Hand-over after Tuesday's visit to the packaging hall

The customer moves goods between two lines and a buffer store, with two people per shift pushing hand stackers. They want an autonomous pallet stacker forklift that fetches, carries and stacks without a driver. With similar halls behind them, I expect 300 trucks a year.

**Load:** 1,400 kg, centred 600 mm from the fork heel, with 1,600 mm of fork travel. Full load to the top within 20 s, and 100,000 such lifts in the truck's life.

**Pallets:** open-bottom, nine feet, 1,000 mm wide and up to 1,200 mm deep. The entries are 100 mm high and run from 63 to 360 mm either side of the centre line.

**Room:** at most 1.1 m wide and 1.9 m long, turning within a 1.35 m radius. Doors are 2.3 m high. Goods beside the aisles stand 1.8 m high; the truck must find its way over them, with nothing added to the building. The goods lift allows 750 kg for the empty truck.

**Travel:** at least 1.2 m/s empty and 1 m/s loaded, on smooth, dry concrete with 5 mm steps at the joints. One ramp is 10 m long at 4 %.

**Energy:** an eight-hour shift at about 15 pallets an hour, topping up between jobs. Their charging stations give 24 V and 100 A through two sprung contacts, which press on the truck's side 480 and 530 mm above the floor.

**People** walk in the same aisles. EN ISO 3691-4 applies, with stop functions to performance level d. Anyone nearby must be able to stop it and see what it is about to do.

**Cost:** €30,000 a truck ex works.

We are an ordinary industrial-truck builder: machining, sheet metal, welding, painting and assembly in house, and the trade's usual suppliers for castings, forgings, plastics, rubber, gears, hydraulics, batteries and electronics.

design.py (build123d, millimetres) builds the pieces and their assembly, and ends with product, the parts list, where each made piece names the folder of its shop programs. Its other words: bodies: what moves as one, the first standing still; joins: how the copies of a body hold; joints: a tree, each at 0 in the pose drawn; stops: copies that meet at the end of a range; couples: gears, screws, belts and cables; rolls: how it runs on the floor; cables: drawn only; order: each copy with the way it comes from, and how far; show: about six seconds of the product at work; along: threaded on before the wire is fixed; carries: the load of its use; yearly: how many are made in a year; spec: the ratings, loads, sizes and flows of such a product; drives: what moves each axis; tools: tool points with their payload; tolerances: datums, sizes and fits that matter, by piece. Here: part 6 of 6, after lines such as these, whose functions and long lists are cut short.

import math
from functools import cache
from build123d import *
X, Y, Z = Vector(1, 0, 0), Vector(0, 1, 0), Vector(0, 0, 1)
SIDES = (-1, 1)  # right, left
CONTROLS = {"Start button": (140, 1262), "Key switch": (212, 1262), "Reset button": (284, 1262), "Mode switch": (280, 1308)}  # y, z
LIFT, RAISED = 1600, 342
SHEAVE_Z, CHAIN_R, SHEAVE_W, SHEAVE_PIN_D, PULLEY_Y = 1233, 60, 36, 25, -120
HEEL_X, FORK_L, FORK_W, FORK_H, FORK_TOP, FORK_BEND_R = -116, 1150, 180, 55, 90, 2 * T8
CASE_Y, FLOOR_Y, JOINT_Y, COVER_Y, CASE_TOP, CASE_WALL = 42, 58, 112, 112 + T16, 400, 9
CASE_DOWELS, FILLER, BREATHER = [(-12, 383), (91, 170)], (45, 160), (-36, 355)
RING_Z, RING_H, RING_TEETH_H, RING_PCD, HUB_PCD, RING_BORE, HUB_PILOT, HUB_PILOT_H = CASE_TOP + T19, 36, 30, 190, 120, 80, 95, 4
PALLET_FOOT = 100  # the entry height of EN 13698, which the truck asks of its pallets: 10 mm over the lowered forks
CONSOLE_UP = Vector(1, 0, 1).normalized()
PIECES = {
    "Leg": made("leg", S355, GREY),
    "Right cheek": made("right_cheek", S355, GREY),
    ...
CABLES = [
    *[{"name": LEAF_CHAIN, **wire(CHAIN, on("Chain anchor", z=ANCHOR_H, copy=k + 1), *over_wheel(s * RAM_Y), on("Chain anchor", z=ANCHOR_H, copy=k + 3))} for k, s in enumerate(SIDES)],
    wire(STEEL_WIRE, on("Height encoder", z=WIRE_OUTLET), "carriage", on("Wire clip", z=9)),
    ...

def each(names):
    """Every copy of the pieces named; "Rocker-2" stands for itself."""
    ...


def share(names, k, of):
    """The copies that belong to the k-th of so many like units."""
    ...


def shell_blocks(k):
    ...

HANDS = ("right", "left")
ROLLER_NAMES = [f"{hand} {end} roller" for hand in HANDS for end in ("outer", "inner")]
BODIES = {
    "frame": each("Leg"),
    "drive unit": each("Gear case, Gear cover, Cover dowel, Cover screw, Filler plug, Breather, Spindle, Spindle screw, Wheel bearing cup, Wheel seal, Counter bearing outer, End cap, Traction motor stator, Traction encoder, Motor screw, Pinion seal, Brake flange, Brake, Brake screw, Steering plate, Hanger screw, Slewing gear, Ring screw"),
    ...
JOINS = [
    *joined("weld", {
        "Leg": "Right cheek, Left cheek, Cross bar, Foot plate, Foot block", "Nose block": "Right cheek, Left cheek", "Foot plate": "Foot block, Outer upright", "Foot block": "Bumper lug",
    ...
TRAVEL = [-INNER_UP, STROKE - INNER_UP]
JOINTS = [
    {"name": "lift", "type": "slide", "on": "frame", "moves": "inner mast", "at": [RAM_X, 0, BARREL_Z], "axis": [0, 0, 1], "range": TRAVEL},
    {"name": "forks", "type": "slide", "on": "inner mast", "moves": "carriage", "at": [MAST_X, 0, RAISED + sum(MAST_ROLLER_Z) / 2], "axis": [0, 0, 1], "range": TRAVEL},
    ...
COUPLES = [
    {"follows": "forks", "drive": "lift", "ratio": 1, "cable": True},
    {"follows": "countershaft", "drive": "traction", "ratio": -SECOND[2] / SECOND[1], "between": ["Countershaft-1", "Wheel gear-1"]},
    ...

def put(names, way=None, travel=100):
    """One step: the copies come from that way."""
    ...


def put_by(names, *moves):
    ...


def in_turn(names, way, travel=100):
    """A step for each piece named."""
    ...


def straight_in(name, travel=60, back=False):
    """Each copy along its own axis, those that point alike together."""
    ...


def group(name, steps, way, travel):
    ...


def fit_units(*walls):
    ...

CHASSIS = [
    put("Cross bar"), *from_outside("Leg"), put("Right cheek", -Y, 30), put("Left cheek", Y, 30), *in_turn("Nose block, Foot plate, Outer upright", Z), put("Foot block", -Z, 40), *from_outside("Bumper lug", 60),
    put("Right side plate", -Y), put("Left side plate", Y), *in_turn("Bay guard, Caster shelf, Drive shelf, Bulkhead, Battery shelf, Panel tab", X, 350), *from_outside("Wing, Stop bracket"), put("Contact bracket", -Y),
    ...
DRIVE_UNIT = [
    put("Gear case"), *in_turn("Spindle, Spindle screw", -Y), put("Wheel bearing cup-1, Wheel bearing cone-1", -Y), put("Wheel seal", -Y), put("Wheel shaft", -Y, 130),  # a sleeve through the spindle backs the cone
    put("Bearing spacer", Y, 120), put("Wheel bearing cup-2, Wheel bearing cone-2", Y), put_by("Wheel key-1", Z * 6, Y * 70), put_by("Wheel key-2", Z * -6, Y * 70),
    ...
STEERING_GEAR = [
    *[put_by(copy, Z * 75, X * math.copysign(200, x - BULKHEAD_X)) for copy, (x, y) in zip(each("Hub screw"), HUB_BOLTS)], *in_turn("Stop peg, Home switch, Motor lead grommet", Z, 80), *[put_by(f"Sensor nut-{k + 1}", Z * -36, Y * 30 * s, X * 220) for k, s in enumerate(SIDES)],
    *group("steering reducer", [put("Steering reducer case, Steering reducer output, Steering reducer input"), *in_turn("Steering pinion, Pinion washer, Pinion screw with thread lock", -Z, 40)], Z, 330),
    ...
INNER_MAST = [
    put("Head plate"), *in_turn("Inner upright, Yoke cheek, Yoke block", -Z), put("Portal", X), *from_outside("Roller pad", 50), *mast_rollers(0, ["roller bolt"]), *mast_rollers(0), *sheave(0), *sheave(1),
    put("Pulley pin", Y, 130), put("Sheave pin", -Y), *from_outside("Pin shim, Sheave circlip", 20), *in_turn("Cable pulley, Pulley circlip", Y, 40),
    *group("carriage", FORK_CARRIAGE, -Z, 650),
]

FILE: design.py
ELECTRICAL_PLATE = [put("Electrical plate"), *fit_units("plate"), put(share("Board spacer", 0, 2), X), put("IO board", X), put("Board screw", X)]
TOWER = [
    put("Tower back"), *in_turn("Tower nut plate, Tower front, Drip lip", X), put("Tower top", Z), put("Speaker", X), put(share("Fitting screw", 0, 3), X), put("Camera", -X), put(share("Fitting screw", 1, 3), -X), put("Signal lamp", -X), put(share("Fitting screw", 2, 3), -X),
    *in_turn("Speaker cover, Screen back, Screen back screw", X), put("Short antenna", -X),
    *group("screen", [put("Screen case"), put("Screen, Screen glass", X), put("Bezel screw", -X)], X, 80), *straight_in("Side screw", 30),
    *group("lidar", [put("Lidar cap"), *straight_in("Cap sleeve"), *in_turn("Lidar plate, Lidar dowel", Z), put("Navigation lidar, Lidar window", Z), put("Lidar screw", -Z)], Z, 120), put("Cap screw", Z, 160), put("Long antenna", -Z, 30),
]
SKIRT = [
    put("Skirt"), *in_turn("Skirt lug, Skirt foot, Neck lug, Neck rib", -X),
    *[step for hand in ("Right", "Left") for step in (put(f"{hand} upper lip", -Z, 130), put(f"{hand} guard wall", -Z, 130), put(f"{hand} lower lip", -Z))], put("Guard apron", -Z), put("Grommet", -Y, 20),
    *[put(share(names, k, 2), way * Vector(1, s, 0).normalized()) for k, s in enumerate(SIDES) for names, way in (("Safety scanner, Scanner window", 1), ("Scanner screw", -1), ("Indicator", -1), ("Indicator lens", 1))],
]
BUMPER = [put("Bumper tube"), *in_turn("Bumper arm, Bumper tongue", -Z), put("Lead sleeve", Y, 30), put("Safety edge", Z)]
FRONT = [
    put("Front moulding"), put("Badge", X), *in_turn("Diffuser, Panel block, Console block", -X), put(share("Board spacer", 1, 2), -X), put("Light board", -X), put("Light screw", -X),
    put(each("Cover insert")[6:12], -X, 30), put("Panel magnet", -X, 30),
    put("Stop button-3", X), put("Button nut-3", -X, 40), put(", ".join([*CONTROLS, "Service socket"]), CONSOLE_UP), put(each("Button nut")[3:] + each("Socket nut"), -CONSOLE_UP, 40),
]
SHELLS = [step for k, s in enumerate(SIDES) for step in ({"group": f"{HANDS[k]} shell", "steps": [
    put(f"{HANDS[k].title()} shell"), put(shell_blocks(k) + share("Peg block", k, 2), -s * Y), put(share("Shell peg", k, 2), -s * Y),
    put(f"{HANDS[k].title()} seam strip", -X, 30), put(share("Shell lug", k, 2), -X, 30),
    put(each("Cover insert")[3 * k:3 * k + 3], -X, 30), put(f"Cover insert-{13 + k}", Z, 30)]}, put_by(f"@{HANDS[k]} shell", s * Y * 25, X * 5, s * Y * 350))]
ORDER = [
    *CHASSIS, {"group": "drive unit", "steps": DRIVE_UNIT}, put_by("@drive unit", Z * (-HUB_PILOT_H - 1), X * 350), *STEERING_GEAR,
    *[step for k, hand in enumerate(HANDS) for step in group(f"{hand} anchor", [put(f"Chain anchor-{k + 1}"), put(f"Anchor lock nut-{k + 1}", -Z, 60)], Z, 100)], put(share("Anchor nut", 0, 2), -Z, 40),
    *[put(f"{hand} cylinder barrel, {hand} cylinder ram", Z, 1300) for hand in ("Right", "Left")], *straight_in("Barrel set screw", 30),
    *straight_in("Hose tee", 30), put_by("Hose end", X * 70, Y * -100, X * 200), put("Hose elbow-1", Y, 30), put("Hose elbow-2", -Y, 30),
    *group("inner mast", INNER_MAST, Z, 1150), put("Ram set screw", -X, 30),
    *group("electrical plate", ELECTRICAL_PLATE, X, 220), *fit_units("outside"), *in_turn("Plate screw, Battery, Battery strap, Strap screw", X, 220),
    *[step for k, s in enumerate(SIDES) for step in (put(f"Stop button-{k + 1}", s * Y, 50), put_by(f"Button nut-{k + 1}", -s * Y * 30, X * 60))],
    *group("skirt", SKIRT, X, 350), put("Skirt screw", -X, 30), put_by("Skirt foot screw", Z * 90, X * 120),
    *group("bumper", BUMPER, X, 450), put_by("Bumper screw", Z * 230, X * 60), *[put_by(f"Bumper arm screw-{k + 1}", Z * 240, Y * 80 * s) for k, s in enumerate(SIDES)],
    *group("tower", TOWER, Z, 200), put("Tower screw", -X, 30), *SHELLS, put("Shell screw", -X, 30), put("Top screw", Z, 40), put("Lug screw", X, 60),
    *group("front moulding", FRONT, X, 250), put("Moulding screw", -X, 30), *in_turn("Pallet, Box", Z),  # last on, it is the way to the battery's plug and the brake's release screws
]


def lifted_to(stroke):
    """The rams' stroke, and the sheaves that the chains turn."""
    return {"lift": stroke, **dict.fromkeys(("right sheave", "left sheave", "cable pulley"), round(math.degrees(-stroke / CHAIN_R)))}


PAYLOAD, LOAD_CENTRE = 1400, 600  # on slopes of 5 % at most, where the braked wheel still grips with the forks downhill

product = {
    "name": "Autonomous pallet stacker",
    "yearly": 300,
    "pieces": PIECES,
    "bodies": BODIES,
    "joins": JOINS,
    "joints": JOINTS,
    "stops": [{"joint": "lift", "at": end, "between": ["Right cylinder ram-1", "Right cylinder barrel-1"]} for end in TRAVEL],
    "couples": COUPLES,
    "rolls": {"along": [1, 0, 0], "wheels": [["traction", "Drive tyre-1"], *[[f"{hand} caster wheel", f"Caster wheel-{k + 1}"] for k, hand in enumerate(HANDS)], *[[name, f"Load roller-{k + 1}"] for k, name in enumerate(ROLLER_NAMES)]], "driven_by": "traction"},
    "drives": [
        {"joint": "traction", "by": ["Traction motor stator-1", "Traction motor rotor-1"], "rated": 107, "peak": 300, "speed": 750, "brake": True},  # 4.8 N m x 23.9 x 0.94; 1.5 m/s
        {"joint": "steering", "by": ["Steering motor stator-1", "Steering motor rotor-1"], "rated": 279, "peak": 558, "speed": 60},  # 1.27 N m x 250 x 0.88
        {"joint": "lift", "by": ["Right cylinder barrel-1", "Right cylinder ram-1"], "rated": 32000, "peak": 34600, "speed": 58, "brake": True},
    ],
    "tools": [{"on": "Fork-1", "at": [HEEL_X - LOAD_CENTRE, 0, FORK_TOP + RAISED], "payload_kg": PAYLOAD}],
    "carries": [{"on": each("Fork"), "newtons": round(PAYLOAD * 9.81)}],
    "tolerances": {name: {"features": [{"at": [x, JOINT_Y + depth, z], "position": 0.05} for x, z in CASE_DOWELS]} for name, depth in (("Gear case", -5), ("Gear cover", 5))},
    "spec": {"grams": 680000, "volts": 24, "run_hours": 8},
    # Rails. Battery 24 V, 250 A, 35 mm2: the battery's plug, 250 A fuse, isolator and main contactor, then the traction inverter (250 A) and the pump controller (200 A); all return by the minus bar.
    # Precharge 24 V, 2.6 A: the isolator's 5 A tap, relay and 10 ohm to the main contactor's load side. The contactor closes only when the drives report their links within 1 V of the battery, so on 100 A at most.
    # Steering 24 V, 20 A rated and 40 A peak: 35 mm2 from the pump controller's plus stud to a 50 A fuse, then single 6 mm2 cores to the steering drive and its servo.
    # Charge 24 V, 100 A, 16 mm2: contact bars, charge contactor, 125 A fuse. The charge socket reaches that fuse past the contactor; its pilot wakes a flat battery, and bars driving while a charger is plugged in.
    # Control 24 V, 12 A: the isolator's 20 A tap and the converter, which the key switches on, then computer, network switch, safety controller, IO board, and through 3 A fuses the logic of all three drives, which stay awake with the contactor open.
    # Inverter: traction motor U, V, W, down the slewing ring's bore. Steering drive: servo, its encoder, both home switches. Pump controller: pump motor, lowering valve.
    # Safety controller: three stop buttons, bumper edge, both corner scanners and reset, two channels each of steering angle and fork height, the main contactor with its mirror contact, the precharge relay, the inverter's safe torque off.
    # Its drive module reads both channels of the traction encoder and repeats them to the inverter. It switches the brake's coil, the steering's torque, the pump's enable and the lowering valve's supply, so that none of them depends on the contactor.
    # A stop is of category 1: lifting and lowering end at once, the inverter ramps down at 1.9 m/s2 empty, 1.3 laden and 0.8 with the forks more than 100 mm up, watched through the encoder, and then torque goes off and the brake falls in. Only a stop button or a fault then opens the contactor.
    # If the ramp or the supply fails, torque goes off and the brake acts alone: 1.8 m/s2 empty. The load rollers would lift at 2.85 with the forks down, and at 2.7 with them 100 mm up. Laden, the brake holds 1.4 times the pull of a 5 % slope.
    # The safety controller chooses the scanners' fields by speed and angle. It holds the truck to 0.3 m/s forks first, where only the plain rear lidar and the tip sensors look, and with the forks more than 100 mm up; and it stops the lowering when the forks don't follow, so that the chains can't go slack.
    # IO board: charge contactor's coil, light board, indicators, signal lamp, both mast limit switches, and over the pulley both fork tip sensors and the pallet sensor.
    # Computer: console controls, speaker, antennas; CAN bus to the inverter, the pump controller, the steering drive, the battery's management and the IO board; through the switch, both lidars, camera, screen and the safety controller's angle and height.
    "cables": CABLES,
    "order": ORDER,
    "show": [
        {"move": lifted_to(TRAVEL[0] + (PALLET_FOOT - FORK_TOP) / 2), "seconds": 1},  # the pallet stands on the floor
        {"move": {"traction": 300}, "seconds": 1.2},
        {"move": {"steering": 90}, "seconds": 0.7},
        {"move": {"steering": 0}, "seconds": 0.7},
        {"move": lifted_to(TRAVEL[1]), "seconds": 2},
        {"move": {"traction": 0}, "seconds": 1.2},
        {"move": lifted_to(0), "seconds": 1.2},
    ],
}
